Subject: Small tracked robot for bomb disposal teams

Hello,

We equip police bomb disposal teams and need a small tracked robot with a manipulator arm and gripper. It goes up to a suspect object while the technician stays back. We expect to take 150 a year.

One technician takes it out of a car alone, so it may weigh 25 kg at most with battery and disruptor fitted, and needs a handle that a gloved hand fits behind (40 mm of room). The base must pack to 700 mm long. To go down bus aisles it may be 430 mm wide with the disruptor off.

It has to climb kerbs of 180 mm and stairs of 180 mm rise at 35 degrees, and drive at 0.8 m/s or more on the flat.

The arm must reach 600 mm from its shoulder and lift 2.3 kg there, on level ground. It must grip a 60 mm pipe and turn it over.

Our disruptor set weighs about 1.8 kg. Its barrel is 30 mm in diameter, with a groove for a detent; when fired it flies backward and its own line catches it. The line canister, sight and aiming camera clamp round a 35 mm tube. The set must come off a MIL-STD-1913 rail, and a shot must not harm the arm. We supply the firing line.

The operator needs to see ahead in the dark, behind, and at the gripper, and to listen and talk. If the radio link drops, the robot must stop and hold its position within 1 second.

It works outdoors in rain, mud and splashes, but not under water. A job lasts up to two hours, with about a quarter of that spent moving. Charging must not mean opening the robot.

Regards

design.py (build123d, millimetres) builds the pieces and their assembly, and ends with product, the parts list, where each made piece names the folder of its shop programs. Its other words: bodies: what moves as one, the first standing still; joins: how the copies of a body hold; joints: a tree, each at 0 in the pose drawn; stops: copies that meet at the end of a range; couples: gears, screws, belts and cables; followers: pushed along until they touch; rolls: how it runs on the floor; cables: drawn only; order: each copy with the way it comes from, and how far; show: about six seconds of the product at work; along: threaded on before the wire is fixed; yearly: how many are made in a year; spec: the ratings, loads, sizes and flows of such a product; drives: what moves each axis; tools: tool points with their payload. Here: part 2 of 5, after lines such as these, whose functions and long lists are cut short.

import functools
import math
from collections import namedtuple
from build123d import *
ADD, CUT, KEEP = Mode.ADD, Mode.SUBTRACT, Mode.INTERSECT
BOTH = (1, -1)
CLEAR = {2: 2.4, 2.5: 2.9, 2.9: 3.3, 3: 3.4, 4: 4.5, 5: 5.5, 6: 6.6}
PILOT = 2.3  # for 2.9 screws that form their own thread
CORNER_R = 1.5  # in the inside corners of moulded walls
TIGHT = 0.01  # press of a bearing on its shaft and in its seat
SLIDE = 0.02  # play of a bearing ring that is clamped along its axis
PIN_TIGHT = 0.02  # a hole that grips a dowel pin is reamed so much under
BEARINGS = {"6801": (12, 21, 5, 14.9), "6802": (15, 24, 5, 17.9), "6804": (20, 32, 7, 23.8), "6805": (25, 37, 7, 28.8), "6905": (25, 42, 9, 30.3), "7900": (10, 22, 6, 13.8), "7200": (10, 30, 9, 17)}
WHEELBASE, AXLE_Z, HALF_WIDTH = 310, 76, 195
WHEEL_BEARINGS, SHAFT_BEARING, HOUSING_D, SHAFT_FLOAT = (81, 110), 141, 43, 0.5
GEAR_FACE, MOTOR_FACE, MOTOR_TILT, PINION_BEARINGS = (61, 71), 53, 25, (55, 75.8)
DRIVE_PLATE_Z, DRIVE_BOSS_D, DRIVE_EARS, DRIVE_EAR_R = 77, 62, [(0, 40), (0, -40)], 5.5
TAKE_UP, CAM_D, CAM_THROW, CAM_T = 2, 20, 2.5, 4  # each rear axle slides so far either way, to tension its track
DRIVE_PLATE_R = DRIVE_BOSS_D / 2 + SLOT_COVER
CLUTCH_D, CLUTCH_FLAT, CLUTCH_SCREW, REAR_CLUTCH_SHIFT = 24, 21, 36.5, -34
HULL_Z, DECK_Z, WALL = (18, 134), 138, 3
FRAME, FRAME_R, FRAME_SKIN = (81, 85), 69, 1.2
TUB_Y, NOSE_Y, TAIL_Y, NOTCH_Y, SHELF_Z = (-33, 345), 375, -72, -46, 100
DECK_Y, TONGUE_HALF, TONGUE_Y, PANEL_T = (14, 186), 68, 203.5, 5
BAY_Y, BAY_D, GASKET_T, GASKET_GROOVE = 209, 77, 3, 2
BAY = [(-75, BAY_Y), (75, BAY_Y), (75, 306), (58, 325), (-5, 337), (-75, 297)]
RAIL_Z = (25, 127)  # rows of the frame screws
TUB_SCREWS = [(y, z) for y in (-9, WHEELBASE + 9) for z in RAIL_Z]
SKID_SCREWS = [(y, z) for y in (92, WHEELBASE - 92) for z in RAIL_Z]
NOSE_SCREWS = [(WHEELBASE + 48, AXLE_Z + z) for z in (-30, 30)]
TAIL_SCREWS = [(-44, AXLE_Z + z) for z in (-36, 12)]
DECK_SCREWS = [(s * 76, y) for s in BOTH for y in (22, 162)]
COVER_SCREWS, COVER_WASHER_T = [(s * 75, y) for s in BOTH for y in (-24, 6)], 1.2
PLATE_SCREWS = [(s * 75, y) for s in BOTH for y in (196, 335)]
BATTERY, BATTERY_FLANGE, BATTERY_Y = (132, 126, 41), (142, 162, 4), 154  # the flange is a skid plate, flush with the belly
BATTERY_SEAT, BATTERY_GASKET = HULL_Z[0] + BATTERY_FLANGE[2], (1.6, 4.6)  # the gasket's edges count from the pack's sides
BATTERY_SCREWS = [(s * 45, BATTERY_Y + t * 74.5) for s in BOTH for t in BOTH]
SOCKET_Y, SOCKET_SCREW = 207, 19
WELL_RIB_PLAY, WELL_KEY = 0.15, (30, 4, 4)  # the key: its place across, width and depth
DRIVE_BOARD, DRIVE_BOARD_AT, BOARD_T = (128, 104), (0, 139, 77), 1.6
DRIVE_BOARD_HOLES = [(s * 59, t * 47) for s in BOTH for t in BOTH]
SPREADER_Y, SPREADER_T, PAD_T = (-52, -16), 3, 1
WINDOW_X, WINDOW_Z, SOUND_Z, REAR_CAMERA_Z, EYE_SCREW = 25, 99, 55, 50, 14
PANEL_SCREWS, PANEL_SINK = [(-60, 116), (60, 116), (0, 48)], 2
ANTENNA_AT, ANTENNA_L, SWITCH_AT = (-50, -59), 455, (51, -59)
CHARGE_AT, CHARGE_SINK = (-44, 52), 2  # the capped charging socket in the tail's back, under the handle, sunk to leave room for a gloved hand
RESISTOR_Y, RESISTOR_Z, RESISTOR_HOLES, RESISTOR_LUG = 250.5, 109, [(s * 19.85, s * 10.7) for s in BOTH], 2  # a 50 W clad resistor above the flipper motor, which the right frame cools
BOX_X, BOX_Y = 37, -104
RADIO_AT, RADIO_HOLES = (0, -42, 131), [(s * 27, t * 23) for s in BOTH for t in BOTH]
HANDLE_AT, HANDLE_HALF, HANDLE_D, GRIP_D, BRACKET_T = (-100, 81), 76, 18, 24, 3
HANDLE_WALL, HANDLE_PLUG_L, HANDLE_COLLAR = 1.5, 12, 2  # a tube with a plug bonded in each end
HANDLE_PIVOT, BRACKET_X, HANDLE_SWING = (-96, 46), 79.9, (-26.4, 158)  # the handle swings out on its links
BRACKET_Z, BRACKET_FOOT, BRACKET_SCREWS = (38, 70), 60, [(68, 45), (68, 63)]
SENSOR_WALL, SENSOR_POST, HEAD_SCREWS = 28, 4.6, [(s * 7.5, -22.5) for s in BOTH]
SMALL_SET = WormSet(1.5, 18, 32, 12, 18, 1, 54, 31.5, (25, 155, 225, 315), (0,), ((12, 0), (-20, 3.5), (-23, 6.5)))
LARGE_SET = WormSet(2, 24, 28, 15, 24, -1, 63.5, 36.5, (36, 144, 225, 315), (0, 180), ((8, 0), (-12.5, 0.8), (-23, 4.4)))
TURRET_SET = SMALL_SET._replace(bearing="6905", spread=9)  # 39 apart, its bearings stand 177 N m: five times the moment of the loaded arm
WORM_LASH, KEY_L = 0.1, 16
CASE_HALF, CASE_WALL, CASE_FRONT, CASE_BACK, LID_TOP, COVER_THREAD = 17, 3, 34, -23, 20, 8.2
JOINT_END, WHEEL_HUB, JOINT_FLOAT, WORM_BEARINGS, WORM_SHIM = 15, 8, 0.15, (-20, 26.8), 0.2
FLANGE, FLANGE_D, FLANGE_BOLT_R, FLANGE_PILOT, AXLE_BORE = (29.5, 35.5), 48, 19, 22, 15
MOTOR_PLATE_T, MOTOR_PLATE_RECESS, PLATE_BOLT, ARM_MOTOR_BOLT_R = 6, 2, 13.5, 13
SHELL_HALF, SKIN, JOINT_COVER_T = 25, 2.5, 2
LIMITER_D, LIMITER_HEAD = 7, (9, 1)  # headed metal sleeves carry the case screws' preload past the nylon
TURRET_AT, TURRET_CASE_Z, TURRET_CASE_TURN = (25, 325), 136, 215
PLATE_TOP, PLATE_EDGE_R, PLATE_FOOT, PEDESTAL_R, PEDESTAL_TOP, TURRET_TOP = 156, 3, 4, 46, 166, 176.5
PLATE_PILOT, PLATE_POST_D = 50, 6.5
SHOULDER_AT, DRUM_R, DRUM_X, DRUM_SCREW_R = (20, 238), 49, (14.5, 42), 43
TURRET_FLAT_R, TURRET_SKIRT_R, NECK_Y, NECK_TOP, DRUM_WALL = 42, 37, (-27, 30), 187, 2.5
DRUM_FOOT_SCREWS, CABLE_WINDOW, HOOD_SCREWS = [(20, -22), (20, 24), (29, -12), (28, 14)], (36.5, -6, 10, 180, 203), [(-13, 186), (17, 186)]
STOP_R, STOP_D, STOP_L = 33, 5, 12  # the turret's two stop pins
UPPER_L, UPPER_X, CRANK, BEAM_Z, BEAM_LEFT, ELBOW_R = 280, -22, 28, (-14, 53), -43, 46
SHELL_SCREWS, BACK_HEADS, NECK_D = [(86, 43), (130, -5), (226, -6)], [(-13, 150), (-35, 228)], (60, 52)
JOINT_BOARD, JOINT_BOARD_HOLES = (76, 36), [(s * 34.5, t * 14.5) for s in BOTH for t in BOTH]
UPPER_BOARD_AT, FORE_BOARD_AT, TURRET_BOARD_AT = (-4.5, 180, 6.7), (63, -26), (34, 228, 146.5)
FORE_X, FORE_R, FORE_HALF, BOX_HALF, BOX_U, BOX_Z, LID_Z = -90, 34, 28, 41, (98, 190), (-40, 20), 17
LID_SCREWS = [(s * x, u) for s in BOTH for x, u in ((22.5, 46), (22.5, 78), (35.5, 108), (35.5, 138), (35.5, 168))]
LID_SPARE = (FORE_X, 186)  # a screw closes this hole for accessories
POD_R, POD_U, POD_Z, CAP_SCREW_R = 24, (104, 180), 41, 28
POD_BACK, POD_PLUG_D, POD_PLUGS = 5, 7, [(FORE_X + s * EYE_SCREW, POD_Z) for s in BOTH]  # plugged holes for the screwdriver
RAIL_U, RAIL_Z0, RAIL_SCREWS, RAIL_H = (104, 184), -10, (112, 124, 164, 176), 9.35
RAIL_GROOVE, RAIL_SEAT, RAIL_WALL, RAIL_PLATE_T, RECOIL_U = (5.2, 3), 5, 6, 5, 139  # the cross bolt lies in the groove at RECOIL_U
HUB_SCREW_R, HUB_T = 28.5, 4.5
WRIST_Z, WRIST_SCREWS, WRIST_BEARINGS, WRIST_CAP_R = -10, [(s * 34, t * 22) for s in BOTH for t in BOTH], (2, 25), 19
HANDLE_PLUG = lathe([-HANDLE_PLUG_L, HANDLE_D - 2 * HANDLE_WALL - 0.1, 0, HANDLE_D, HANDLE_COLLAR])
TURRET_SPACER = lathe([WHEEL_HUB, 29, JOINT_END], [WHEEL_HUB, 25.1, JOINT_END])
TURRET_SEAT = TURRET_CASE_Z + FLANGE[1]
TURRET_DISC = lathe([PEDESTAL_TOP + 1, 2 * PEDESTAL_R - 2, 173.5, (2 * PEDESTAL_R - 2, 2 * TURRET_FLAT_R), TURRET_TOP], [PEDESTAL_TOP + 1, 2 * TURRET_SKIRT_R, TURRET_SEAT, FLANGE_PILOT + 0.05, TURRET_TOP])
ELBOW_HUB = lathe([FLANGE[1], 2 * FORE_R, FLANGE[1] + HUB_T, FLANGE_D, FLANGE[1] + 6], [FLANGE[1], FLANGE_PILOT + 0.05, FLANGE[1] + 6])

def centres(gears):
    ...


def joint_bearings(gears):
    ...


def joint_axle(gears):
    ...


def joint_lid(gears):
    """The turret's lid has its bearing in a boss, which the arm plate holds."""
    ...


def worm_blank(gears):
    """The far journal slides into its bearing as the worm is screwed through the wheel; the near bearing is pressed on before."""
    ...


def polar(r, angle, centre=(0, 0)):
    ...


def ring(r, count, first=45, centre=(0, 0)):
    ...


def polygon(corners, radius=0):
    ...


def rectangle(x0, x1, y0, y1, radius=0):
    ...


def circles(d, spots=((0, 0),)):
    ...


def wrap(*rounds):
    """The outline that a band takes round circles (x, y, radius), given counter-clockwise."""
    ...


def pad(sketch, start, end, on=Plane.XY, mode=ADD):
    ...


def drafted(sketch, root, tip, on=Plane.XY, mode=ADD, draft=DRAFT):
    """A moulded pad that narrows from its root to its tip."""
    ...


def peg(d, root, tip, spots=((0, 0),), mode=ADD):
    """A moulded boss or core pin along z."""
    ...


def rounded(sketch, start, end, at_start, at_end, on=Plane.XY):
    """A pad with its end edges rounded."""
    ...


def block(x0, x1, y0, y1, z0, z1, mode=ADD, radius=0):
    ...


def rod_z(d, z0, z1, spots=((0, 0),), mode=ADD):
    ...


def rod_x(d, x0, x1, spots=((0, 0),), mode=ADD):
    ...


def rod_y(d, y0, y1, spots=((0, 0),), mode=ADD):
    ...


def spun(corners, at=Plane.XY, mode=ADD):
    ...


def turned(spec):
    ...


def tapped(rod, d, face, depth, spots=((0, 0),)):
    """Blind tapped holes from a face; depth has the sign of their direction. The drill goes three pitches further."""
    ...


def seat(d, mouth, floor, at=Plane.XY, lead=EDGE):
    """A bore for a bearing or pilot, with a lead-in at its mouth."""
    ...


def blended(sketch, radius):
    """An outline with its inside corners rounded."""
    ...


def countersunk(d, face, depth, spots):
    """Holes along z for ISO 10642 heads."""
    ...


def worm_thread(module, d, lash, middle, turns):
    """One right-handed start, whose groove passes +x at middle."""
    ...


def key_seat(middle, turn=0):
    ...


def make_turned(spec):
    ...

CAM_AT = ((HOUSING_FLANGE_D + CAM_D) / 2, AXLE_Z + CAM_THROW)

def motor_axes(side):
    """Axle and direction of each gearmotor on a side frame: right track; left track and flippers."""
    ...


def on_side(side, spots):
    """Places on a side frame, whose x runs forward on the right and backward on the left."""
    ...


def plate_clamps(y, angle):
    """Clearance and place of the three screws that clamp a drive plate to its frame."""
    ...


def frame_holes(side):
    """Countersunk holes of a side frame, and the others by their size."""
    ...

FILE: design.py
def frame_slots(side):
    """Width and middle of each slot in which the rear drive plate slides."""
    return [(d, (side * y, z)) for d, (y, z) in [(DRIVE_BOSS_D, (0, AXLE_Z))] + plate_clamps(*motor_axes(side)[0])]


RESISTOR_SCREWS = [(RESISTOR_Y - a, RESISTOR_Z + b) for a, b in RESISTOR_HOLES]


def frame_pockets(side):
    low, high, mid = HULL_Z[0] + 15, HULL_Z[1] - 15, WHEELBASE / 2
    pockets = [[(mid + s * a, z) for a, z in corners] for s in BOTH for corners in (
        [(2, low + 3), (2, high - 3), (33, AXLE_Z)], [(5, low), (66, low), (36, AXLE_Z - 4)], [(5, high), (66, high), (36, AXLE_Z + 4)], [(68, low + 5), (68, high - 5), (39, AXLE_Z)])]
    ends = [(54, 84, *sorted((AXLE_Z - side * 43, AXLE_Z + side * 25))), (WHEELBASE + 37, WHEELBASE + 61, 55, 97), (-62, -38, 49, 79)]
    ribs = sorted([low] + [z + s * 3.5 for _, z in RESISTOR_SCREWS for s in BOTH])
    ends += [(226, 275, *span) for span in zip(ribs[::2], ribs[1::2])] if side > 0 else [(239, 275, low, high)]
    ends += [(*sorted((mid + s * a, mid + s * b)), z - 4, z + 4) for z in RAIL_Z for s in BOTH for a, b in ((1.5, 55), (71, 122))]
    pockets += [[(y0, z0), (y1, z0), (y1, z1), (y0, z1)] for y0, y1, z0, z1 in ends]
    pockets += [[(a, AXLE_Z + t * b) for a, b in ((27, 45), (27, 33), (46, 20), (46, 45))] for t in BOTH]
    pockets += [[(WHEELBASE - a, AXLE_Z + t * b) for a, b in ((12, 47), (12, 36), (31, 24), (31, 47))] for t in BOTH]
    return [polygon(on_side(side, corners), 3.5) for corners in pockets]


def hull_outline():
    return wrap((0, AXLE_Z, FRAME_R), (WHEELBASE, AXLE_Z, FRAME_R)) & rectangle(-100, WHEELBASE + 100, *HULL_Z)


def make_frame(side):
    t = FRAME[1] - FRAME[0]
    sunk, plain = frame_holes(side)
    with BuildPart() as frame:
        pad(Pos((side - 1) * WHEELBASE / 2, 0) * hull_outline(), 0, t)
        for pocket in frame_pockets(side):
            pad(pocket, FRAME_SKIN, t, mode=CUT)
        rod_z(HOUSING_D if side > 0 else DRIVE_BOSS_D, 0, t, [(side * WHEELBASE, AXLE_Z)], CUT)
        for d, (x, y) in frame_slots(side):
            pad(wrap((x - TAKE_UP, y, d / 2), (x + TAKE_UP, y, d / 2)), 0, t, mode=CUT)
        for d, spot in plain + [(4, *on_side(side, [CAM_AT]))]:
            rod_z(d, 0, t, [spot], CUT)
        if side > 0:
            rod_z(3, 0, t, RESISTOR_SCREWS, CUT)
        countersunk(4, t, -t, sunk)
    return frame.part


def make_right_frame():
    return make_frame(1)


def make_left_frame():
    return make_frame(-1)


def side_bosses(spots):
    """Bosses with M4 inserts for the screws of both side frames."""
    for s in BOTH:
        rod_x(11, s * (FRAME[0] - 11), s * FRAME[0], spots)
        rod_x(5, s * (FRAME[0] - 9.5), s * FRAME[0], spots, CUT)


LOW_SCREWS, HIGH_SCREWS = ([spot for spot in TUB_SCREWS + SKID_SCREWS if spot[1] == z] for z in RAIL_Z)
WELL_TOP, WELL_ROOF, LOW_INSERT_DEPTH = BATTERY_SEAT + BATTERY[2] + 0.5, 2.5, 8.5
SPRUE_HOLE = 7  # in the middle of the well's roof, where the sprue is drilled out


def well_outline(more):
    return Pos(0, BATTERY_Y) * rectangle(-BATTERY[0] / 2 - more, BATTERY[0] / 2 + more, -BATTERY[1] / 2 - more, BATTERY[1] / 2 + more, 1.5 + more)


def flange_outline(more):
    w, l, _ = BATTERY_FLANGE
    return Pos(0, BATTERY_Y) * rectangle(-w / 2 - more, w / 2 + more, -l / 2 - more, l / 2 + more, 8 + more)


def battery_gasket_outline(more=0):
    return well_outline(BATTERY_GASKET[1] + more) - well_outline(BATTERY_GASKET[0] - more)


def make_battery_gasket():
    with BuildPart() as gasket:
        pad(battery_gasket_outline(), 0, GASKET_T)
    return gasket.part


def well_form(more, root, top, radius):
    """The battery well's outside or inside, drafted, and rounded where the walls meet the roof."""
    with BuildPart() as form:
        drafted(well_outline(more), root, top)
        fillet(form.faces().sort_by(Axis.Z)[-1].edges(), radius)
    return form.part


def make_tub():
    """The floor, with the battery well and the posts of the drive board and the flipper's angle sensor"""
    half, z0, roof = FRAME[0], HULL_Z[0], WELL_TOP + WELL_ROOF
    floor, (bx, by, bz) = z0 + WALL, DRIVE_BOARD_AT
    sockets = [(s * SOCKET_SCREW, SOCKET_Y) for s in BOTH]
    with BuildPart() as tub:
        block(-half, half, *TUB_Y, z0, floor)
        for s in BOTH:
            block(s * (half - WALL), s * half, *TUB_Y, floor, floor + 2.5)
        drafted(flange_outline(3.1), floor, BATTERY_SEAT + WALL)
        add(well_form(3.7, floor, roof, CORNER_R + WELL_ROOF))
        levels = [tub.faces().filter_by(Plane.XY).filter_by_position(Axis.Z, z - 0.1, z + 0.1)[0] for z in (floor, BATTERY_SEAT + WALL)]
        fillet(levels[0].outer_wire().edges().filter_by(Axis.Y) + [edge for level in levels for edge in level.inner_wires()[0].edges()], CORNER_R)
        for s in BOTH:
            for y, z in LOW_SCREWS:
                add(extrude(Plane.YZ.offset(s * half) * (wrap((y, z, 5.2), (y, z - 8, 5.6)) & rectangle(y - 9, y + 9, floor, 40)), 9, dir=(-s, 0, 0), mode=Mode.PRIVATE))
        for y in (10, 45, 255, 290):
            block(2 - half, half - 2, y - 1, y + 1, floor, floor + 2.5)
        peg(10.5, floor, BATTERY_SEAT + 12, BATTERY_SCREWS)
        for x, y in DRIVE_BOARD_HOLES:
            peg(7.5, WELL_TOP, bz - (SPREADER_T + PAD_T - 0.2) * (y < 0), [(bx + x, by + y)])
        peg(7.5, roof, roof + 6, sockets)
        drafted(flange_outline(0.4), z0, BATTERY_SEAT, mode=CUT)
        add(well_form(1, BATTERY_SEAT, WELL_TOP, CORNER_R), mode=CUT)
        # Tapered ribs centre the pack before it meets its socket; the key keeps a reversed pack out
        for k in range(4):
            at, wall = Plane((0, BATTERY_Y, 0), x_dir=polar(1, 90 * k), z_dir=polar(1, 90 * k - 90)), BATTERY[k % 2] / 2
            rib = polygon([(wall + 1.5, BATTERY_SEAT + 4), (wall + 1, BATTERY_SEAT + 4), (wall + WELL_RIB_PLAY + 0.1, WELL_TOP - 18), (wall + WELL_RIB_PLAY, WELL_TOP), (wall + 1.5, WELL_TOP)])
            for s in BOTH:
                pad(rib, s * 52 - 1, s * 52 + 1, at)
        (x, w, depth), y = WELL_KEY, BATTERY_Y - BATTERY[1] / 2
        drafted(rectangle(x - w / 2 + 0.5, x + w / 2 - 0.5, y - 2.5, y + depth - 0.5), WELL_TOP, BATTERY_SEAT + 4)
        block(-13.3, 13.3, SOCKET_Y - 5.3, SOCKET_Y + 5.3, WELL_TOP, roof, CUT)
        rod_z(SPRUE_HOLE, WELL_TOP, roof, [(0, BATTERY_Y)], CUT)
        rod_z(PILOT, roof - 1.2, bz, [(bx + x, by + y) for x, y in DRIVE_BOARD_HOLES] + sockets, CUT)
        rod_z(5, BATTERY_SEAT, BATTERY_SEAT + 9.5, BATTERY_SCREWS, CUT)
        x, top = -SENSOR_WALL, AXLE_Z - 18
        drafted(rectangle(x - 0.3, x + SENSOR_POST + 0.3, WHEELBASE - 12, WHEELBASE + 12), floor, top - 8)
        block(x, x + SENSOR_POST, WHEELBASE - 11.6, WHEELBASE + 11.6, top - 8, top)
        drafted(rectangle(x + 2, x + 14, WHEELBASE - 1.2, WHEELBASE + 1.2), floor, top - 12)
        rod_x(1.7, x - 1, x + SENSOR_POST + 1, [(WHEELBASE + a, AXLE_Z + b) for a, b in HEAD_SCREWS], CUT)
        for s in BOTH:
            rod_x(5, s * (half - LOW_INSERT_DEPTH), s * half, LOW_SCREWS, CUT)
    return tub.part


def bay_outline():
    return polygon(BAY, 3.2) + circles(BAY_D, [TURRET_AT])


def make_deck_frame():
    """Ties the side frames at the top, takes the screws of deck, tail cover and arm, and rims the arm's bay"""
    half, top = FRAME[0], HULL_Z[1]
    side = [(TONGUE_HALF + 0.3, TONGUE_Y + 0.3), (TONGUE_HALF + 0.3, DECK_Y[1] + 0.1), (FRAME[1], DECK_Y[1] + 0.1), (FRAME[1], TUB_Y[1])]
    with BuildPart() as frame:
        pad(polygon(side + [(-x, y) for x, y in side[::-1]], 2), top, DECK_Z)
        pad(bay_outline(), top, DECK_Z, mode=CUT)
        for s in BOTH:
            block(s * 72, s * half, *TUB_Y, top - 4, top)
            block(s * (half - WALL), s * half, 70, TUB_Y[1], top - 9, top)
            block(s * 62, s * half, DECK_Y[0], BAY_Y, top - 4, top)
            for y, z in HIGH_SCREWS:
                block(s * (half - 11), s * half, y - 3, y + 3, z, top)
            for y0, y1 in ((190, 224), (313, 341)):  # beams from the arm's screws to the nearest frame screws
                block(s * 72, s * half, y0, y1, top - 12, top)
        for y0, y1 in ((DECK_Y[0] - 4, DECK_Y[0] + 8), (BAY_Y - 15, BAY_Y)):
            block(-half, half, y0, y1, top - 4, top)
        side_bosses(HIGH_SCREWS)
        rod_z(10, top - 11, top, DECK_SCREWS)
        rod_z(11.5, top - 12, top, COVER_SCREWS + PLATE_SCREWS)
        rod_z(5, top - 9.5, top, DECK_SCREWS, CUT)
        rod_z(6, top - 10.5, top, COVER_SCREWS, CUT)
        rod_z(6, DECK_Z - 10.5, DECK_Z, PLATE_SCREWS, CUT)
    return frame.part


def gasket_outline(more=0):
    outer = rectangle(-66.5 - more, 66.5 + more, DECK_Y[0] + 2.5 - more, TONGUE_Y - 2.5 + more, 7)
    return outer - rectangle(-62.5 + more, 62.5 - more, DECK_Y[0] + 6.5 + more, TONGUE_Y - 6.5 - more, 3)


def make_deck_gasket():
    with BuildPart() as gasket:
        pad(gasket_outline(), 0, GASKET_T)
    return gasket.part


def make_deck():
    """The hatch over the drive board. Its tongue lies under the arm plate, and pulls out with the arm in place."""
    (y0, y1), half = DECK_Y, FRAME[1]
    side = [(half, y0 + 0.2), (half, y1 - 0.2), (TONGUE_HALF, y1 - 0.2), (TONGUE_HALF, TONGUE_Y)]
    with BuildPart() as deck:
        add(rounded(polygon(side + [(-x, y) for x, y in side[::-1]], 2), HULL_Z[1], DECK_Z, 0, 0.8))
        block(-53, 53, 126, 172, DECK_Z - 0.8, DECK_Z, CUT, 2)
        for s in BOTH:
            pad(polygon([(s * 64, 16), (s * 69, 16), (s * 69, 150), (s * 67, 150), (s * 64, 80)]), DECK_Z - 0.7, DECK_Z, mode=CUT)
        pad(gasket_outline(0.4), HULL_Z[1], HULL_Z[1] + GASKET_GROOVE, mode=CUT)
        for y0, y1 in ((26, 54), (56, 94), (96, 123)):  # pockets
            block(-58, 58, y0, y1, HULL_Z[1], HULL_Z[1] + 1.5, CUT, 3)
        for y in (55, 95, 180):  # ribs
            block(-60, 60, y - 1, y + 1, HULL_Z[1] - 6, HULL_Z[1])
        rod_z(CLEAR[4], HULL_Z[1], DECK_Z, DECK_SCREWS, CUT)
    return deck.part


def eye_seat(x, face, z, way):
    """Hole and screw bosses for a camera or lamp that looks out along y from behind a face."""
    screws = [(x + s * EYE_SCREW, z) for s in BOTH]
    rod_y(7.5, face - way * 2.5, face - way * 10, screws)
    rod_y(PILOT, face - way * 2.7, face - way * 10, screws, CUT)
    rod_y(20.3, face + way * 2, face - way * 10, [(x, z)], CUT)


def make_nose():
    y0, (z0, z1), half = TUB_Y[1], HULL_Z, FRAME[0]
    oval = lambda r: wrap((-WINDOW_X, WINDOW_Z, r), (WINDOW_X, WINDOW_Z, r))
    with BuildPart() as nose:
        pad(polygon([(y0 - 9, z0), (y0 + 10, z0), (NOSE_Y, 42), (NOSE_Y, 122), (NOSE_Y - 14, z1), (y0 - 9, z1)], 4), -half, half, Plane.YZ)
        for s in BOTH:
            pad(hull_outline() & rectangle(y0, 400, z0, z1), s * 73, s * half, Plane.YZ)
        rod_z(2 * PEDESTAL_R, 112, DECK_Z, [TURRET_AT])
        block(-71, 71, y0, y0 + 6, z1 - 2, DECK_Z)
        pad(oval(17.5), -NOSE_Y + 1, -NOSE_Y - 1, Plane.XZ)
        block(-100, 100, 200, y0, 0, 200, CUT)
        pad(polygon([(y0 - 9, z0 + WALL), (y0 + 8.5, z0 + WALL), (NOSE_Y - 4, 43.5), (NOSE_Y - 4, 120), (NOSE_Y - 15.5, z1 - WALL), (y0 - 9, z1 - WALL)]), -half + WALL, half - WALL, Plane.YZ, CUT)
        rod_z(BAY_D, 112, DECK_Z, [TURRET_AT], CUT)
        rod_x(2 * (DRIVE_PLATE_R + 0.5), 0.5 - DRIVE_PLATE_Z, -half, [(WHEELBASE, AXLE_Z)], CUT)  # room for the flippers' drive plate
        pad(oval(15), -NOSE_Y + 1.2, -NOSE_Y - 1, Plane.XZ, CUT)
        for s in BOTH:
            eye_seat(s * WINDOW_X, NOSE_Y, WINDOW_Z, 1)
        block(-5, 5, NOSE_Y - 2, NOSE_Y, 44, 76, CUT)
        for s in BOTH:  # seams of the front panel
            block(s * 66.5, s * 67.7, NOSE_Y - 0.8, NOSE_Y, 40, 124, CUT)
        rod_y(4.5, NOSE_Y - 5, NOSE_Y, [(s * WINDOW_X, SOUND_Z) for s in BOTH], CUT)
        rod_y(5, NOSE_Y - 2, NOSE_Y, [(s * 52, 62) for s in BOTH], CUT)
        rod_y(9, NOSE_Y - 11, NOSE_Y - 3, PANEL_SCREWS)
        rod_y(6.4, NOSE_Y - PANEL_SINK, NOSE_Y, PANEL_SCREWS, CUT)
        rod_y(PILOT, NOSE_Y - 9.3, NOSE_Y, PANEL_SCREWS, CUT)
        side_bosses(NOSE_SCREWS)
    return nose.part


def make_tail():
    y1, (z0, z1), half = TUB_Y[0], HULL_Z, FRAME[0]
    arm = [z + REAR_CLUTCH_SHIFT for z in GEAR_FACE]
    feet = [(s * x, z) for s in BOTH for x, z in BRACKET_SCREWS]
    with BuildPart() as tail:
        pad(polygon([(y1, z0), (y1, z1), (NOTCH_Y, z1), (NOTCH_Y, SHELF_Z), (TAIL_Y, SHELF_Z), (TAIL_Y, 35), (TAIL_Y + 20, z0)]), -half, half, Plane.YZ)
        for s in BOTH:
            pad(hull_outline() & rectangle(-100, y1, z0, z1), s * 65, s * half, Plane.YZ)
        room = [(y1, z0 + WALL), (y1, z1), (NOTCH_Y + WALL, z1), (NOTCH_Y + WALL, SHELF_Z - WALL), (TAIL_Y + WALL, SHELF_Z - WALL), (TAIL_Y + WALL, 36.5), (TAIL_Y + 21, z0 + WALL)]
        pad(polygon(room), -half + WALL, half - WALL, Plane.YZ, CUT)
        pad(rectangle(-BOX_X, BOX_X, BOX_Y, 0, 3) & rectangle(-50, 50, BOX_Y, NOTCH_Y), SHELF_Z, z1)
        block(-BOX_X + WALL, BOX_X - WALL, BOX_Y + WALL, y1, SHELF_Z + WALL, z1, CUT)
        block(-BOX_X + WALL, BOX_X - WALL, TAIL_Y + WALL, y1, SHELF_Z - WALL, z1, CUT)
        for s in BOTH:  # room for the drive plates
            rod_x(2 * (DRIVE_PLATE_R + TAKE_UP + 0.5), s * (DRIVE_PLATE_Z - 0.5), s * half, [(0, AXLE_Z)], CUT)
        # Fork that holds the stabilisers' torque arm, on two ribs from the floor
        block(arm[0] - 5, arm[1] + 4, TAIL_Y + 1, NOTCH_Y, AXLE_Z - 14, AXLE_Z + 14)
        rib = polygon([(TAIL_Y + 1, 35.5), (TAIL_Y + 20.5, z0 + 1), (y1 - 2, z0 + 1), (NOTCH_Y, 50), (NOTCH_Y, AXLE_Z + 14), (TAIL_Y + 1, SHELF_Z - 1)])
        for x in (arm[0] - 5, arm[1]):
            pad(rib, x, x + 4, Plane.YZ)
        block(arm[0] - 1, arm[1] + 1, TAIL_Y + 5, NOTCH_Y, AXLE_Z - 7.1, AXLE_Z + 7.1, CUT)
        eye_seat(0, TAIL_Y, REAR_CAMERA_Z, -1)
        rod_y(11, TAIL_Y, TAIL_Y + 11, feet)
        rod_y(5, TAIL_Y, TAIL_Y + 9.5, feet, CUT)
        rod_z(24, SHELF_Z - PANEL_T, SHELF_Z, [ANTENNA_AT, SWITCH_AT])
        rod_z(10.3, SHELF_Z - PANEL_T, SHELF_Z, [ANTENNA_AT, SWITCH_AT], CUT)
        rod_y(22, TAIL_Y, TAIL_Y + CHARGE_SINK + PANEL_T, [CHARGE_AT])
        rod_y(16, TAIL_Y, TAIL_Y + CHARGE_SINK, [CHARGE_AT], CUT)
        rod_y(10.3, TAIL_Y, TAIL_Y + CHARGE_SINK + PANEL_T, [CHARGE_AT], CUT)
        side_bosses(TAIL_SCREWS)
    return tail.part


RADIO_SCREWS = [(RADIO_AT[0] + a, RADIO_AT[1] + b) for a, b in RADIO_HOLES]
COVER_SKIN, COVER_POCKETS = 1.5, [(-62, 62, -10, DECK_Y[0] - 5), (-BOX_X + 4, BOX_X - 4, BOX_Y + 4, -74), (37, 62, NOTCH_Y + 4, -15), (-62, -37, NOTCH_Y + 4, -15)]


def make_tail_cover():
    """The radio computer's heat sink: it takes 8 W from a pad underneath to the open air and to both side frames."""
    x, y, z = RADIO_AT
    side = [(BOX_X, BOX_Y), (BOX_X, NOTCH_Y), (FRAME[1], NOTCH_Y), (FRAME[1], DECK_Y[0])]
    with BuildPart() as cover:
        add(rounded(polygon(side + [(-a, b) for a, b in side[::-1]], 3.2), HULL_Z[1], DECK_Z, 0, 1.5))
        block(x - 31, x + 31, y - 27, y + 27, z, HULL_Z[1], radius=3)
        for pocket in COVER_POCKETS:
            block(*pocket, HULL_Z[1], DECK_Z - COVER_SKIN, CUT, 5.5)
        tapped(rod_z, 2.5, z, 4.3, RADIO_SCREWS)
        rod_z(CLEAR[5], HULL_Z[1], DECK_Z, COVER_SCREWS, CUT)
    return cover.part


PIVOT_HOLE = 6.3


def bracket_leg():
    """The leg of a handle bracket from the side, in y and z."""
    root = TAIL_Y - 2 * BRACKET_T - 3
    return wrap((*HANDLE_PIVOT, 8), (root, BRACKET_Z[0] + 3, 3), (root, BRACKET_Z[1] - 3, 3)) + rectangle(root, root + 3, *BRACKET_Z)


def make_handle_bracket(side):
    t = BRACKET_T
    bend = (BRACKET_X - t, TAIL_Y - 2 * t)
    with BuildPart() as bracket:
        block(BRACKET_FOOT, bend[0], TAIL_Y - t, TAIL_Y, *BRACKET_Z)
        pad((circles(4 * t, [bend]) - circles(2 * t, [bend])) & rectangle(bend[0], 100, bend[1], 0), *BRACKET_Z)
        pad(bracket_leg(), BRACKET_X, BRACKET_X + t, Plane.YZ)
        rod_y(CLEAR[4], TAIL_Y - t, TAIL_Y, BRACKET_SCREWS, CUT)
        rod_x(PIVOT_HOLE, BRACKET_X, BRACKET_X + t, [HANDLE_PIVOT], CUT)
        if side < 0:
            mirror(about=Plane.YZ, mode=Mode.REPLACE)
    return bracket.part


def make_right_bracket():
    return make_handle_bracket(1)


def make_left_bracket():
    return make_handle_bracket(-1)


def make_handle_link():
    """In y and z. Swung out, the grip stands 47 clear of the tail."""
    with BuildPart() as link:
        pad(wrap((*HANDLE_PIVOT, 8), (*HANDLE_AT, HANDLE_D / 2 + 1)) - circles(PIVOT_HOLE, [HANDLE_PIVOT]) - circles(CLEAR[6], [HANDLE_AT]), 0, BRACKET_T)
    return link.part


def make_handle():
    return make_tube(HANDLE_D, HANDLE_D - 2 * HANDLE_WALL, HANDLE_COLLAR - HANDLE_HALF, HANDLE_HALF - HANDLE_COLLAR)


def make_handle_plug():
    with BuildPart() as plug:
        turned(HANDLE_PLUG)
        rod_z(6, -HANDLE_PLUG_L, HANDLE_COLLAR, mode=CUT)
    return plug.part


def make_board(size, holes):
    with BuildPart() as board:
        block(-size[0] / 2, size[0] / 2, -size[1] / 2, size[1] / 2, 0, BOARD_T)
        rod_z(3.2, 0, BOARD_T, holes, CUT)
    return board.part


def make_drive_board():
    return make_board(DRIVE_BOARD, DRIVE_BOARD_HOLES)


def make_joint_board():
    return make_board(JOINT_BOARD, JOINT_BOARD_HOLES)


def make_wrist_board():
    return make_joint_board()


def spreader(thickness):
    """Lies under the three motor bridges of the drive board."""
    with BuildPart() as plate:
        block(-DRIVE_BOARD[0] / 2, DRIVE_BOARD[0] / 2, *SPREADER_Y, 0, thickness, radius=2)
        rod_z(CLEAR[3], 0, thickness, [(x, y) for x, y in DRIVE_BOARD_HOLES if y < 0], CUT)
    return plate.part


def make_heat_spreader():
    return spreader(SPREADER_T)


def make_thermal_pad():
    return spreader(PAD_T)


def case_bolts(gears):
    return [polar(gears.bolt_r, gears.hand * a) for a in gears.bolt_angles]


def cover_bolts(gears):
    """On a case's back, where the shoulder and the elbow take the same cover."""
    return case_bolts(SMALL_SET._replace(hand=gears.hand))


def plate_bolts(gears):
    return [(gears.hand * centres(gears) + s * PLATE_BOLT, t * PLATE_BOLT) for s in BOTH for t in BOTH]


def case_outline(gears):
    hand, top = gears.hand, centres(gears) + CASE_HALF
    barrel = [(CASE_BACK, 8), (CASE_FRONT, 8), (CASE_FRONT, top)] + [(x, top - drop) for x, drop in gears.slope]
    lobes = [wrap((*polar(gears.bolt_r - 9.5, hand * a), 9), (*spot, 4.5)) for a, spot in zip(gears.bolt_angles, case_bolts(gears))]
    body = circles(gears.room + 2 * CASE_WALL) + polygon([(x, hand * y) for x, y in barrel[::hand]]) + lobes
    return blended(body & rectangle(-60, CASE_FRONT, -80, 80), 5.5)


def worm_bore(gears):
    """Clears the worm's thread, and the far bearing on its way to its seat."""
    return max(gears.d + 2 * gears.module + 0.5, BEARINGS["7900"][1] + 1)


def case_boss():
    """Holds the turret's lower bearing, and the angle sensor's head."""
    return wrap((0, 0, 24.5), *[(*spot, 3.5) for spot in HEAD_SCREWS[::-1]])


def room_floor(gears):
    return -WHEEL_HUB - gears.spread / 2


def make_case(gears):
    bearing_d, back = BEARINGS[gears.bearing][1], -CASE_HALF - gears.spread
    (far, near), worm = WORM_BEARINGS, Plane((0, gears.hand * centres(gears), 0), z_dir=(1, 0, 0))
    with BuildPart() as case:
        pad(case_outline(gears), -CASE_HALF, CASE_HALF)
        if gears.spread:
            pad(case_boss(), back, -CASE_HALF)
        seat(gears.room, CASE_HALF, room_floor(gears))
        seat(bearing_d - TIGHT, room_floor(gears), joint_bearings(gears)[0])
        rod_z(bearing_d - 2, back, 0, mode=CUT)
        seat(BEARINGS["7200"][1] + SLIDE, CASE_FRONT, near - 0.5, worm)
        pad(circles(worm_bore(gears)), far + 7, CASE_FRONT, worm, CUT)
        seat(BEARINGS["7900"][1] - TIGHT, far + 7, far, worm)
        pad(circles(18), CASE_BACK, 0, worm, CUT)
        tapped(rod_z, 4, CASE_HALF, -10, case_bolts(gears))
        if not gears.spread:
            tapped(rod_z, 4, -CASE_HALF, COVER_THREAD, cover_bolts(gears))
        tapped(rod_x, 3, CASE_FRONT, -7.5, plate_bolts(gears))
        tapped(rod_z, 2.5, back, 5, [(x, gears.hand * y) for x, y in HEAD_SCREWS])
    return case.part


def make_worm_case():
    return make_case(SMALL_SET)


def make_shoulder_case():
    return make_case(LARGE_SET)


def make_turret_case():
    return make_case(TURRET_SET)


def make_lid(gears):
    with BuildPart() as lid:
        turned(joint_lid(gears))
        rod_z(CLEAR[4], CASE_HALF, LID_TOP, case_bolts(gears), CUT)
    return lid.part


def make_joint_lid():
    return make_lid(SMALL_SET)


def make_shoulder_lid():
    return make_lid(LARGE_SET)


def make_turret_lid():
    return make_lid(TURRET_SET)

def make_turret_spacer():
    return make_turned(TURRET_SPACER)


FLANGE_DOWEL, *FLANGE_BOLTS = ring(FLANGE_BOLT_R, 6, 0)


def make_axle(gears):
    with BuildPart() as axle:
        turned(joint_axle(gears))
        rod_z(4, *FLANGE, FLANGE_BOLTS, CUT)
        rod_z(4 - PIN_TIGHT, *FLANGE, [FLANGE_DOWEL], CUT)
        for turn in gears.keys:
            key_seat(0, turn)
    return axle.part


def make_joint_axle():
    return make_axle(LARGE_SET)


def make_turret_axle():
    return make_axle(TURRET_SET)


WORM_SLOT = (4.2, 30.5)  # width and floor of the slot in which the motor's tang floats


def make_worm_shaft(gears):
    with BuildPart() as worm:
        turned(worm_blank(gears))
        worm_thread(gears.module, gears.d, WORM_LASH, 0, 3)
        block(-6, 6, -WORM_SLOT[0] / 2, WORM_SLOT[0] / 2, WORM_SLOT[1], 38, CUT)
    return worm.part


def make_worm():
    return make_worm_shaft(SMALL_SET)


def make_shoulder_worm():
    return make_worm_shaft(LARGE_SET)


def make_motor_plate():
    """Centred on the worm's near bearing, it centres the motor and clamps that bearing through a shim."""
    screws = ring(ARM_MOTOR_BOLT_R, 4)
    with BuildPart() as plate:
        block(-CASE_HALF, CASE_HALF, -CASE_HALF, CASE_HALF, 0, MOTOR_PLATE_T, radius=3)
        seat(BEARINGS["7200"][1] + SLIDE, 0, MOTOR_PLATE_RECESS)
        seat(16 + SLIDE, MOTOR_PLATE_T, 0)
        rod_z(CLEAR[3], 0, MOTOR_PLATE_T, ring(PLATE_BOLT * 2**0.5, 4), CUT)
        rod_z(7, 0, MOTOR_PLATE_RECESS, screws, CUT)
        countersunk(3, MOTOR_PLATE_RECESS, MOTOR_PLATE_T - MOTOR_PLATE_RECESS, screws)
    return plate.part


def flange_holes(at):
    """Dowel and screw holes in the metal hub on a joint axle whose own plane is at."""
    pad(circles(4 + SLIDE, [FLANGE_DOWEL]), FLANGE[1], FLANGE[1] + 6, at, CUT)
    pad(circles(CLEAR[4], FLANGE_BOLTS), FLANGE[1], FLANGE[1] + 6, at, CUT)


# Each joint's case and axle in the coordinates of the link that carries it
TURRET_CASE = Plane((*TURRET_AT, TURRET_CASE_Z), x_dir=polar(1, TURRET_CASE_TURN), z_dir=(0, 0, 1))
TURRET_AXLE = Plane((0, 0, TURRET_CASE_Z))
SHOULDER_CASE = Plane((UPPER_X, 0, 0), x_dir=(0, *polar(1, CRANK)), z_dir=(1, 0, 0))
SHOULDER_AXLE = Plane((UPPER_X, *SHOULDER_AT), x_dir=(0, 1, 0), z_dir=(1, 0, 0))
ELBOW_CASE = Plane((UPPER_X, UPPER_L, 0), x_dir=(0, -1, 0), z_dir=(-1, 0, 0))
ELBOW_AXLE = Plane((UPPER_X, 0, 0), x_dir=(0, -1, 0), z_dir=(-1, 0, 0))


PLATE_FRONT, PLATE_SKIN = TUB_Y[1] + 6, 2.2
PLATE_PLAN = [(-56, DECK_Y[1]), (56, DECK_Y[1]), (84, 214), (84, 314), (50, 339), (40, PLATE_FRONT), (-44, PLATE_FRONT), (-84, 304), (-84, 214)]
PLATE_POSTS = [(TURRET_BOARD_AT[0] + x, TURRET_BOARD_AT[1] + y) for x, y in JOINT_BOARD_HOLES]
RIB_DEPTH, RIB_MARGIN, PEDESTAL_STEP, RUNOUT_R = 0.8, 3.5, 160.5, PEDESTAL_R + 4
PLATE_STOP, DISC_STOP = polar(STOP_R, 270, TURRET_AT), (0, STOP_R)


def plate_grooves():
    """Each groove between the plate's ribs as x, from y and to y; they stop short of the pedestal."""
    (tx, ty), r = TURRET_AT, PEDESTAL_R + RIB_MARGIN
    return [(x, DECK_Y[1] - 2, ty - math.sqrt(r**2 - (x - tx) ** 2) if abs(x - tx) < r else PLATE_FRONT + 2) for x in range(-78, 79, 6)]


def edge_runouts():
    """Where the plate's rounded edge runs out on each side of the pedestal: x along the edge, z up from the foot of the round."""
    for a, b, side in ((PLATE_PLAN[3], PLATE_PLAN[4], 1), (PLATE_PLAN[6], PLATE_PLAN[5], -1)):
        edge = Plane((*a, PLATE_TOP - PLATE_EDGE_R), x_dir=Vector(*b) - Vector(*a), z_dir=(0, 0, 1))
        x, y, _ = edge.to_local_coords(Vector(*TURRET_AT))
        yield edge.location * Pos(x - math.sqrt(RUNOUT_R**2 - (y + side * 0.5) ** 2), -side * 0.5), side


def arm_gasket_outline(more=0):
    corners = [(-74, BAY_Y + 3, 6), (74, BAY_Y + 3, 6), (74, 305, 6), (56, 338, 6), (-6, 337, 6), (-74, 298, 6)]
    line = lambda out: wrap(*[(x, y, r + out) for x, y, r in corners]) + circles(2 * (PEDESTAL_R - 3.7 + out), [TURRET_AT])
    return line(1.5 + more) - line(-1.5 - more)


def make_arm_gasket():
    with BuildPart() as gasket:
        pad(arm_gasket_outline(), 0, GASKET_T)
    return gasket.part


def board_room():
    """Room for the turret's drive, round four posts that touch its board only at the screws. Three of them grow out of the walls"""
    (x0, y0), (x1, y1), r, wall = min(PLATE_POSTS), max(PLATE_POSTS), PLATE_POST_D / 2, BAY[1][0]
    posts = [(x0 - r, BAY_Y), (x0 - r, y0 + r), (x0 + r, y0 + r), (x0 + r, BAY_Y), (x1 - r, BAY_Y), (x1 - r, y0 + r), (wall, y0 + r), (wall, y1 - r), (x1 - r, y1 - r), (x1 - r, y1 + r), (wall, y1 + r)]
    return polygon(BAY[:1] + posts + BAY[2:], 3.2) - circles(PLATE_POST_D, [(x0, y1)])


def make_arm_plate():
    """Carries the whole arm's moment to the four screws on the hull."""
    plan, under, posts_z = polygon(PLATE_PLAN, 9), PLATE_TOP - PLATE_SKIN, TURRET_BOARD_AT[2]
    with BuildSketch() as body:
        add(plan + circles(2 * PEDESTAL_R, [TURRET_AT]))
        offset(amount=3.2)
        offset(amount=-3.2)
    with BuildSketch() as foot:
        add(body.sketch + rectangle(-84, 84, DECK_Y[1] + 2, TUB_Y[1] - 1, 5))
        offset(amount=3.2)
        offset(amount=-3.2)
    with BuildPart() as plate:
        add(rounded(plan, DECK_Z, PLATE_TOP, 0, PLATE_EDGE_R))
        pad(body.sketch - plan, DECK_Z, PLATE_TOP)
        for at, side in edge_runouts():
            pad(rectangle(0, 9, *sorted((side * 0.5, side * 5))), 0, PLATE_EDGE_R, Plane(at))
            add(at * (Solid.make_cylinder(PLATE_EDGE_R + 0.5, PLATE_EDGE_R) - Solid.make_torus(PLATE_EDGE_R + 0.5, PLATE_EDGE_R)), mode=CUT)
        for x, y_from, y_to in plate_grooves():
            pad(wrap((x, y_from, 1), (x, y_to, 1)), PLATE_TOP - RIB_DEPTH, PLATE_TOP, mode=CUT)
        pad(foot.sketch, DECK_Z, DECK_Z + PLATE_FOOT)
        rod_z(2 * PEDESTAL_R, DECK_Z, PEDESTAL_STEP, [TURRET_AT])
        rod_z(2 * PEDESTAL_R - 3, DECK_Z, PEDESTAL_TOP, [TURRET_AT])
        pad(bay_outline(), DECK_Z, posts_z, mode=CUT)
        pad(board_room(), posts_z, under, mode=CUT)
        block(-50, 50, 189.5, 201.5, DECK_Z, under, CUT, 5.5)
        pad(polygon([(-72, 311), (-22, 340), (-22, 347), (-42, 347)], 3.2), DECK_Z, under, mode=CUT)
        rod_z(BAY_D, DECK_Z, TURRET_CASE_Z + LID_TOP, [TURRET_AT], CUT)
        pad(arm_gasket_outline(0.4), DECK_Z, DECK_Z + GASKET_GROOVE, mode=CUT)
        tapped(rod_z, 3, posts_z, 5.3, PLATE_POSTS)
        rod_z(78, TURRET_CASE_Z + SHELL_HALF, PEDESTAL_TOP, [TURRET_AT], CUT)
        seat(PLATE_PILOT, LID_TOP, SHELL_HALF, TURRET_CASE)
        pad(circles(CLEAR[4], case_bolts(SMALL_SET)), 0, SHELL_HALF, TURRET_CASE, CUT)
        rod_z(STOP_D - PIN_TIGHT, DECK_Z, PEDESTAL_TOP, [PLATE_STOP], CUT)
        rod_z(CLEAR[5], DECK_Z, DECK_Z + PLATE_FOOT, PLATE_SCREWS, CUT)
    return plate.part


def make_turret():
    with BuildPart() as turret:
        turned(TURRET_DISC)
        flange_holes(TURRET_AXLE)
        countersunk(4, TURRET_TOP, TURRET_SEAT - TURRET_TOP, FLANGE_BOLTS)
        countersunk(4, TURRET_SEAT, TURRET_TOP - TURRET_SEAT, DRUM_FOOT_SCREWS)
        rod_z(STOP_D - PIN_TIGHT, TURRET_SEAT, TURRET_TOP, [DISC_STOP], CUT)
    return turret.part


DRUM_SCREWS, DRUM_FLOOR, DRUM_PAD_D = ring(DRUM_SCREW_R, 6, 30, SHOULDER_AT), UPPER_X + FLANGE[1] + 6, 50


def drum_outline():
    """From the side, in y and z, with its neck running on below the foot."""
    y, z = SHOULDER_AT
    return blended(wrap((y, z, DRUM_R), (y - 22, z - 26, 25)) + rectangle(*NECK_Y, TURRET_TOP - 4, z - 26), 5.5)


def drum_room():
    with BuildSketch() as room:
        add(circles(2 * (DRUM_R - DRUM_WALL), [SHOULDER_AT]) - circles(7, DRUM_SCREWS))
        offset(amount=-3.2)
        offset(amount=3.2)
    return room.sketch


def make_shoulder_drum():
    (x0, x1), (back, *window) = DRUM_X, CABLE_WINDOW
    with BuildPart() as drum:
        add(rounded(drum_outline(), x0, x1, 3, 0, Plane.YZ))
        block(0, 50, -50, 50, TURRET_TOP - 5, TURRET_TOP, CUT)
        pad(rectangle(0, 50, -50, 50) - circles(2 * TURRET_FLAT_R - 1), TURRET_TOP, NECK_TOP, mode=CUT)
        rod_x(DRUM_PAD_D, UPPER_X + FLANGE[1], x0, [SHOULDER_AT])
        # Room for the axle's screws, and a window that passes the arm lead's plug
        pad(drum_room(), DRUM_FLOOR, x1, Plane.YZ, CUT)
        pad(rectangle(*window, 3.2), x0, back, Plane.YZ, CUT)
        seat(FLANGE_PILOT + 0.05, FLANGE[1], FLANGE[1] + 6, SHOULDER_AXLE)
        flange_holes(SHOULDER_AXLE)
        tapped(rod_x, 3, x1, -7, DRUM_SCREWS)
        tapped(rod_x, 3, x0, 7, HOOD_SCREWS)
        tapped(rod_z, 4, TURRET_TOP, 9, DRUM_FOOT_SCREWS)
    return drum.part


def make_turret_cap():
    """Plugs the turret's bore and covers the arm lead on its way into the drum, under the upper arm"""
    (_, y0, y1, _, top), face, low = CABLE_WINDOW, DRUM_X[0], TURRET_TOP
    hood = [(-1, low), (face, low), (face, 193), (8, 191), (3.6, 184.5), (0.3, 179.6), (-1, low + 0.8)]
    way = [(1, low - 2), (10, low - 2), (10, low), (face, low), (face, 191.8), (8.8, 189.8), (4.8, 183.8), (1.6, 179)]
    with BuildPart() as cap:
        rod_z(FLANGE_PILOT - 0.2, low - 1.5, low + 0.8)
        pad(polygon(hood), -4, 7, Plane.XZ)
        pad(rectangle(HOOD_SCREWS[0][0] - 4, HOOD_SCREWS[1][0] + 4, low, 190.5) + rectangle(y0 - 2, y1 + 2, low, top + 2), face - 1.5, face, Plane.YZ)
        pad(polygon(way), -2.5, 5.5, Plane.XZ, CUT)
        rod_x(CLEAR[3], face - 1.5, face, HOOD_SCREWS, CUT)
    return cap.part


def make_shoulder_cover():
    screws = ring(DRUM_SCREW_R, 6, 30)
    with BuildPart() as cover:
        spun([(0, 0), (DRUM_R + 2, 0), (DRUM_R + 2, 5), (DRUM_R, 8), (38, 11), (36, 11), (35, 9.5), (27, 10.5), (25, 17), (22, 19), (0, 20)])
        spun([(0, 0), (38, 0), (34, 6.5), (24.5, 8), (22, 15), (0, 17)], mode=CUT)
        for k in range(6):  # lugs
            add(Rot(0, 0, 30 + 60 * k) * rounded(wrap((DRUM_SCREW_R, 0, 5), (DRUM_R - 1, 0, 5)), 0, 8.5, 0, 1.5))
        add(rounded(circles(8, [(0, 19)]), 17.5, 23, 0, 1.5))  # knob
        rod_z(CLEAR[3], 0, 12, screws, CUT)
        rod_z(6.4, 5, 12, screws, CUT)
    return cover.part


def upper_outline(inset):
    """The cranked upper arm from the side, in y and z. Its root wraps the shoulder's worm case."""
    low, high = BEAM_Z
    barrel = [(*polar(50.2, CRANK + a), 10) for a in (-113, -102, -90)] + [(*polar(math.hypot(30, 50), CRANK - math.degrees(math.atan2(50, 30))), 10.2)]
    with BuildSketch() as outline:
        add(wrap((0, -3, 47), *barrel, (111.5, 7.2, 14), (84, high - 14, 14)))
        add(polygon([(84, low), (UPPER_L, low), (UPPER_L, high), (84, high)]))
        add(wrap((UPPER_L, 0, ELBOW_R), (UPPER_L + 12, high - 15, 15), (UPPER_L - 20, high - 15, 15)))
        offset(amount=14)
        offset(amount=-14 - inset)
    return outline.sketch


UPPER_BOARD = Plane(UPPER_BOARD_AT, x_dir=(0, 1, 0), z_dir=(-1, 0, 0))  # upright on the right shell: its plugs face the left one


@functools.cache
def upper_arm():
    right, left = UPPER_X + SHELL_HALF, UPPER_X - SHELL_HALF
    root = lambda inset: upper_outline(inset) & wrap((0, -5, 66), (80, 15, 42 - inset))
    drum = lambda inset: wrap((UPPER_L, 0, ELBOW_R - inset), (UPPER_L + 12, BEAM_Z[1] - 15, 15 - inset), (UPPER_L - 20, BEAM_Z[1] - 15, 15 - inset))
    with BuildPart() as arm:
        add(rounded(upper_outline(0), BEAM_LEFT, right, 4, 5, Plane.YZ))
        add(rounded(root(0), left, UPPER_X, 4, 0, Plane.YZ))
        add(rounded(drum(0), FORE_X + FORE_HALF + 2, UPPER_X, 5, 0, Plane.YZ))
        add(rounded(drum(-1.5), UPPER_X - 5, UPPER_X + 5, 1, 1, Plane.YZ))
        add(rounded(drum(-0.8), right - 8.5, right - 5.5, 0.6, 0.6, Plane.YZ))  # bead
        pad((drum(-2) - drum(0.7)) & rectangle(UPPER_L - 15, 400, -60, 60), UPPER_X - 16, UPPER_X - 14.8, Plane.YZ, CUT)  # seam
        rod_x(NECK_D[0], right, DRUM_X[0] - 1.5)
        for k in range(4):
            pad(wrap((78 + 2 * k, 8 + 10 * k, 1.6), (222, 4 + 10 * k, 1.6)), right - 0.9, right, Plane.YZ, CUT)
        for x, y in BACK_HEADS:  # screw heads sunk in the back, printed with it
            spun([(0, -0.1), (1.2, -0.1), (2.4, -0.9), (3, -0.9), (3, 1), (0, 1)], Plane((x, y, BEAM_Z[1])), CUT)
        add(rounded(upper_outline(SKIN), BEAM_LEFT + SKIN, right - SKIN, 1.5, 2.5, Plane.YZ), mode=CUT)
        add(rounded(root(SKIN), left + SKIN, UPPER_X, 1.5, 0, Plane.YZ), mode=CUT)
        for case, gears, room in ((SHOULDER_CASE, LARGE_SET, NECK_D[1]), (ELBOW_CASE, SMALL_SET, 72)):
            lid = 2 * gears.bolt_r + 9
            grown = lambda by: offset(case_outline(gears), by, mode=Mode.PRIVATE)
            # A cradle round the barrel takes the joint's torque from the case
            cradle = extrude(case.offset(11) * (grown(SKIN + 0.5) & rectangle(CASE_BACK - 3, CASE_FRONT - 1, *sorted((gears.hand * (centres(gears) - 6), gears.hand * 80)))), LID_TOP - 11, dir=case.z_dir, mode=Mode.PRIVATE)
            add(cradle & extrude(Plane.YZ * upper_outline(SKIN - 0.5), 60, both=True, mode=Mode.PRIVATE))
            pad(grown(0.15), 0, CASE_HALF + 0.2, case, CUT)
            pad(circles(lid + 1), 0, LID_TOP, case, CUT)
            pad(circles(lid + 4), LID_TOP, SHELL_HALF - 1.5, case)
            pad(circles(LIMITER_D + 4.5, cover_bolts(gears)), -CASE_HALF, -SHELL_HALF + 1, case)
            pad(circles(room), SHELL_HALF, 40, case, CUT)
            pad(circles(FLANGE_D + 2), -SHELL_HALF, SHELL_HALF, case, CUT)
            pad(circles(LIMITER_D, case_bolts(gears)), 0, SHELL_HALF, case, CUT)
            pad(circles(LIMITER_HEAD[0] + 1, case_bolts(gears)), SHELL_HALF, 40, case, CUT)
            pad(circles(LIMITER_D + 0.2, cover_bolts(gears)), -SHELL_HALF, 0, case, CUT)
        rod_x(9, left + 1, right - 1, SHELL_SCREWS[:1])
        rod_x(9, BEAM_LEFT + 1, right - 1, SHELL_SCREWS[1:])
        rod_x(6.4, left, UPPER_X - 3, SHELL_SCREWS, CUT)
        rod_x(CLEAR[2.9], UPPER_X - 3, UPPER_X, SHELL_SCREWS, CUT)
        rod_x(PILOT, UPPER_X, UPPER_X + 9, SHELL_SCREWS, CUT)
        pad(circles(6.5, JOINT_BOARD_HOLES), -6, 0, UPPER_BOARD)
        pad(circles(PILOT, JOINT_BOARD_HOLES), -5.4, 0, UPPER_BOARD, CUT)
    return arm.part


def upper_shell(keep):
    with BuildPart() as shell:
        add(upper_arm())
        split(bisect_by=Plane.YZ.offset(UPPER_X), keep=keep)
    return shell.part


def make_right_shell():
    return upper_shell(Keep.TOP)


def make_left_shell():
    return upper_shell(Keep.BOTTOM)


def make_joint_cover():
    with BuildPart() as cover:
        spun([(0, 6), (22, 6), (24.5, 3.5), (24.5, 0), (37.5, 0), (37.5, 1.2), (36.5, JOINT_COVER_T), (26.8, JOINT_COVER_T), (26.5, 5), (23.5, 8), (0, 8)])
        rod_z(LIMITER_D + 0.2, 0, JOINT_COVER_T, cover_bolts(SMALL_SET), CUT)
    return cover.part


def fore_plan(inset=0):
    """The forearm from above, about its own centre line."""
    u0, u1 = BOX_U
    side = [(FORE_HALF - inset, -FORE_R - 5), (FORE_HALF - inset, u0 - 10 + inset), (BOX_HALF - inset, u0 + inset), (BOX_HALF - inset, u1 + inset)]
    return Pos(FORE_X, 0) * polygon(side + [(-x, u) for x, u in side[::-1]])


def fore_side(inset=0):
    u0, u1 = BOX_U
    low = [(0, -FORE_R + inset), (u0 - 12 + inset, -FORE_R + inset), (u0 + inset, BOX_Z[0] + inset), (u1 + inset, BOX_Z[0] + inset)]
    return circles(2 * (FORE_R - inset)) + polygon(low + [(u1 + inset, BOX_Z[1] - inset), (0, BOX_Z[1] - inset)])


LID_FROM, HOOD_SPAN, HUB_SCREWS = 36, (62, 125), ring(HUB_SCREW_R, 6, 30)
LID_GAP, LID_LEDGE, HUB_BOSS_L = 0.8, 3, 11
RAIL_FACE, RAIL_HOLES = FORE_X - BOX_HALF, [(u, RAIL_Z0) for u in RAIL_SCREWS]


def rail_plate_outline(more=0):
    return rectangle(RAIL_SCREWS[0] - 6 - more, RAIL_SCREWS[-1] + 6 + more, RAIL_Z0 - 10 - more, RAIL_Z0 + 10 + more, 2 + more)


def make_rail_plate():
    """Backs the wall behind the tool rail, which is screwed through the wall into it"""
    with BuildPart() as plate:
        pad(rail_plate_outline() - circles(5, RAIL_HOLES), 0, RAIL_PLATE_T)
    return plate.part


def make_elbow_hub():
    """Takes the elbow's torque from the axle's flange and spreads it over six inserts in the forearm."""
    with BuildPart() as hub:
        turned(ELBOW_HUB)
        flange_holes(Plane.XY)
        countersunk(4, FLANGE[1], HUB_T, HUB_SCREWS)
    return hub.part


def make_forearm():
    left = FORE_X - FORE_HALF
    lid_screws = [(FORE_X + x, u) for x, u in LID_SCREWS]
    front_screws = [(FORE_X + x, WRIST_Z + z) for x, z in WRIST_SCREWS]
    board_posts = [(FORE_X + b, FORE_BOARD_AT[0] + a) for a, b in JOINT_BOARD_HOLES if a > 0]
    rear, z = FORE_BOARD_AT[0] - JOINT_BOARD[0] / 2, FORE_BOARD_AT[1]
    with BuildPart() as forearm:
        pad(fore_side(), FORE_X - BOX_HALF, FORE_X + BOX_HALF, Plane.YZ)
        pad(fore_plan(), -50, 50, mode=KEEP)
        fillet([e for e in forearm.edges().filter_by(Axis.Y) if e.center().Z < BOX_Z[0] + 1], 4)
        add(rounded(circles(2 * FORE_R + 3), FORE_X - 4, FORE_X + 4, 1, 1, Plane.YZ))
        pad(circles(2 * FORE_R + 2) & polygon([(0, 0), *[polar(60, a) for a in HOOD_SPAN]]), left + 1, FORE_X, Plane.YZ)
        add(extrude(Plane.YZ.offset(FORE_X) * fore_side(SKIN), 50, both=True, mode=Mode.PRIVATE) & extrude(fore_plan(SKIN), 50, dir=(0, 0, 1), both=True, mode=Mode.PRIVATE), mode=CUT)
        block(FORE_X - 50, FORE_X + 50, LID_FROM, BOX_U[1], LID_Z, 50, CUT)
        # Bosses and pads
        block(left + 1, FORE_X + FORE_HALF - 1, LID_FROM - LID_LEDGE, LID_FROM + LID_LEDGE, LID_Z - 2, LID_Z + 1)  # closes the lid's rear seam from below
        rod_z(8, LID_Z - 10, LID_Z, lid_screws)
        rod_z(PILOT, LID_Z - 8.5, LID_Z, lid_screws, CUT)
        rod_y(12, BOX_U[1] - 11, BOX_U[1], front_screws)
        rod_y(5, BOX_U[1] - 9.5, BOX_U[1], front_screws, CUT)
        block(FORE_X - 50, FORE_X + 50, LID_FROM, BOX_U[1], LID_Z, 50, CUT)
        rod_z(6.5, BOX_Z[0] + 2, z, board_posts)
        rod_z(PILOT, z - 9, z, board_posts, CUT)
        for s in BOTH:  # the board's rear corners slide into these
            block(FORE_X + s * 11, FORE_X + s * 19, rear - 2.5, rear + 4, 1 - FORE_R, z + BOARD_T + 2)
        block(FORE_X - 20, FORE_X + 20, rear - 0.3, rear + 4, z - 0.1, z + BOARD_T + 0.1, CUT)
        pad(rail_plate_outline(2.5), RAIL_FACE + 1, RAIL_FACE + RAIL_WALL + 2, Plane.YZ)
        pad(rail_plate_outline(0.15), RAIL_FACE + RAIL_WALL, RAIL_FACE + RAIL_WALL + 2, Plane.YZ, CUT)
        rod_x(CLEAR[5], RAIL_FACE, RAIL_FACE + RAIL_WALL, RAIL_HOLES, CUT)
        pad(Rot(0, 0, HOOD_SPAN[0]) * rectangle(FORE_R - 0.8, FORE_R + 2, -0.6, 0.6), left, FORE_X + 4, Plane.YZ, CUT)  # seam of the drum's hood
        rod_x(7, left, left + 9, ring(CAP_SCREW_R + 0.5, 3, 60))
        rod_x(PILOT, left, left + 8, ring(CAP_SCREW_R + 0.5, 3, 60), CUT)
        rod_x(48, left, left + 10, mode=CUT)
        wall = FLANGE[1] + HUB_T
        pad(circles(2 * FORE_R - 2), wall, wall + 4, ELBOW_AXLE)
        pad(circles(10, HUB_SCREWS), wall, wall + HUB_BOSS_L, ELBOW_AXLE)
        pad(circles(5, HUB_SCREWS), wall, wall + 9.5, ELBOW_AXLE, CUT)
        pad(circles(FLANGE_D + 0.2), wall, wall + HUB_BOSS_L, ELBOW_AXLE, CUT)
    return forearm.part


def make_forearm_cap():
    with BuildPart() as cap:
        spun([(0, 3), (21, 3), (23.5, 0), (FORE_R - 1, 0), (FORE_R - 1, 1.5), (FORE_R - 2, 2.5), (24.5, 2.5), (22, 5), (0, 5)])
        rod_z(CLEAR[2.9], 0, 3, ring(CAP_SCREW_R + 0.5, 3, 0), CUT)
    return cap.part


def make_forearm_lid():
    u0, u1 = POD_U
    hood = lambda inset: circles(2 * (POD_R - inset), [(FORE_X, POD_Z)]) + rectangle(FORE_X - POD_R + inset, FORE_X + POD_R - inset, LID_Z + (0 if inset else 1), POD_Z)
    with BuildPart() as lid:
        pad(fore_plan() & rectangle(-200, 0, LID_FROM + LID_GAP, BOX_U[1]), LID_Z, BOX_Z[1])
        add(rounded(hood(0), -u1, -u0, 3, 6, Plane.XZ) & Solid.make_box(100, 200, 100, Plane((FORE_X - 50, 0, BOX_Z[1] - 1))))
        block(FORE_X - 4, FORE_X + 4, u0 + 6, u1 - 4, POD_Z + POD_R - 2, POD_Z + POD_R + 1, radius=1)
        pad((circles(2 * POD_R + 4, [(FORE_X, POD_Z)]) - circles(2 * POD_R - 1.4, [(FORE_X, POD_Z)])) & rectangle(-200, 0, POD_Z, 100), 12 - u1, 13.2 - u1, Plane.XZ, CUT)  # seam of the camera's bezel
        pad(hood(SKIN), -u0 - POD_BACK, -u1 + 3, Plane.XZ, CUT)
        rod_y(30, u1, u1 + 2, [(FORE_X, POD_Z)])
        eye_seat(FORE_X, u1, POD_Z, 1)
        rod_y(POD_PLUG_D, u0, u0 + POD_BACK, POD_PLUGS, CUT)
        rod_z(7, LID_Z - 5.5, LID_Z, [LID_SPARE])
        rod_z(PILOT, LID_Z - 4.2, BOX_Z[1], [LID_SPARE], CUT)
        for k in range(-2, 3):  # blind vent slots
            pad(wrap((FORE_X + 6 * k, 52, 1.6), (FORE_X + 6 * k, 88, 1.6)), BOX_Z[1] - 1.6, BOX_Z[1], mode=CUT)
        rod_z(CLEAR[2.9], LID_Z, BOX_Z[1], [(FORE_X + x, u) for x, u in LID_SCREWS], CUT)
    return lid.part
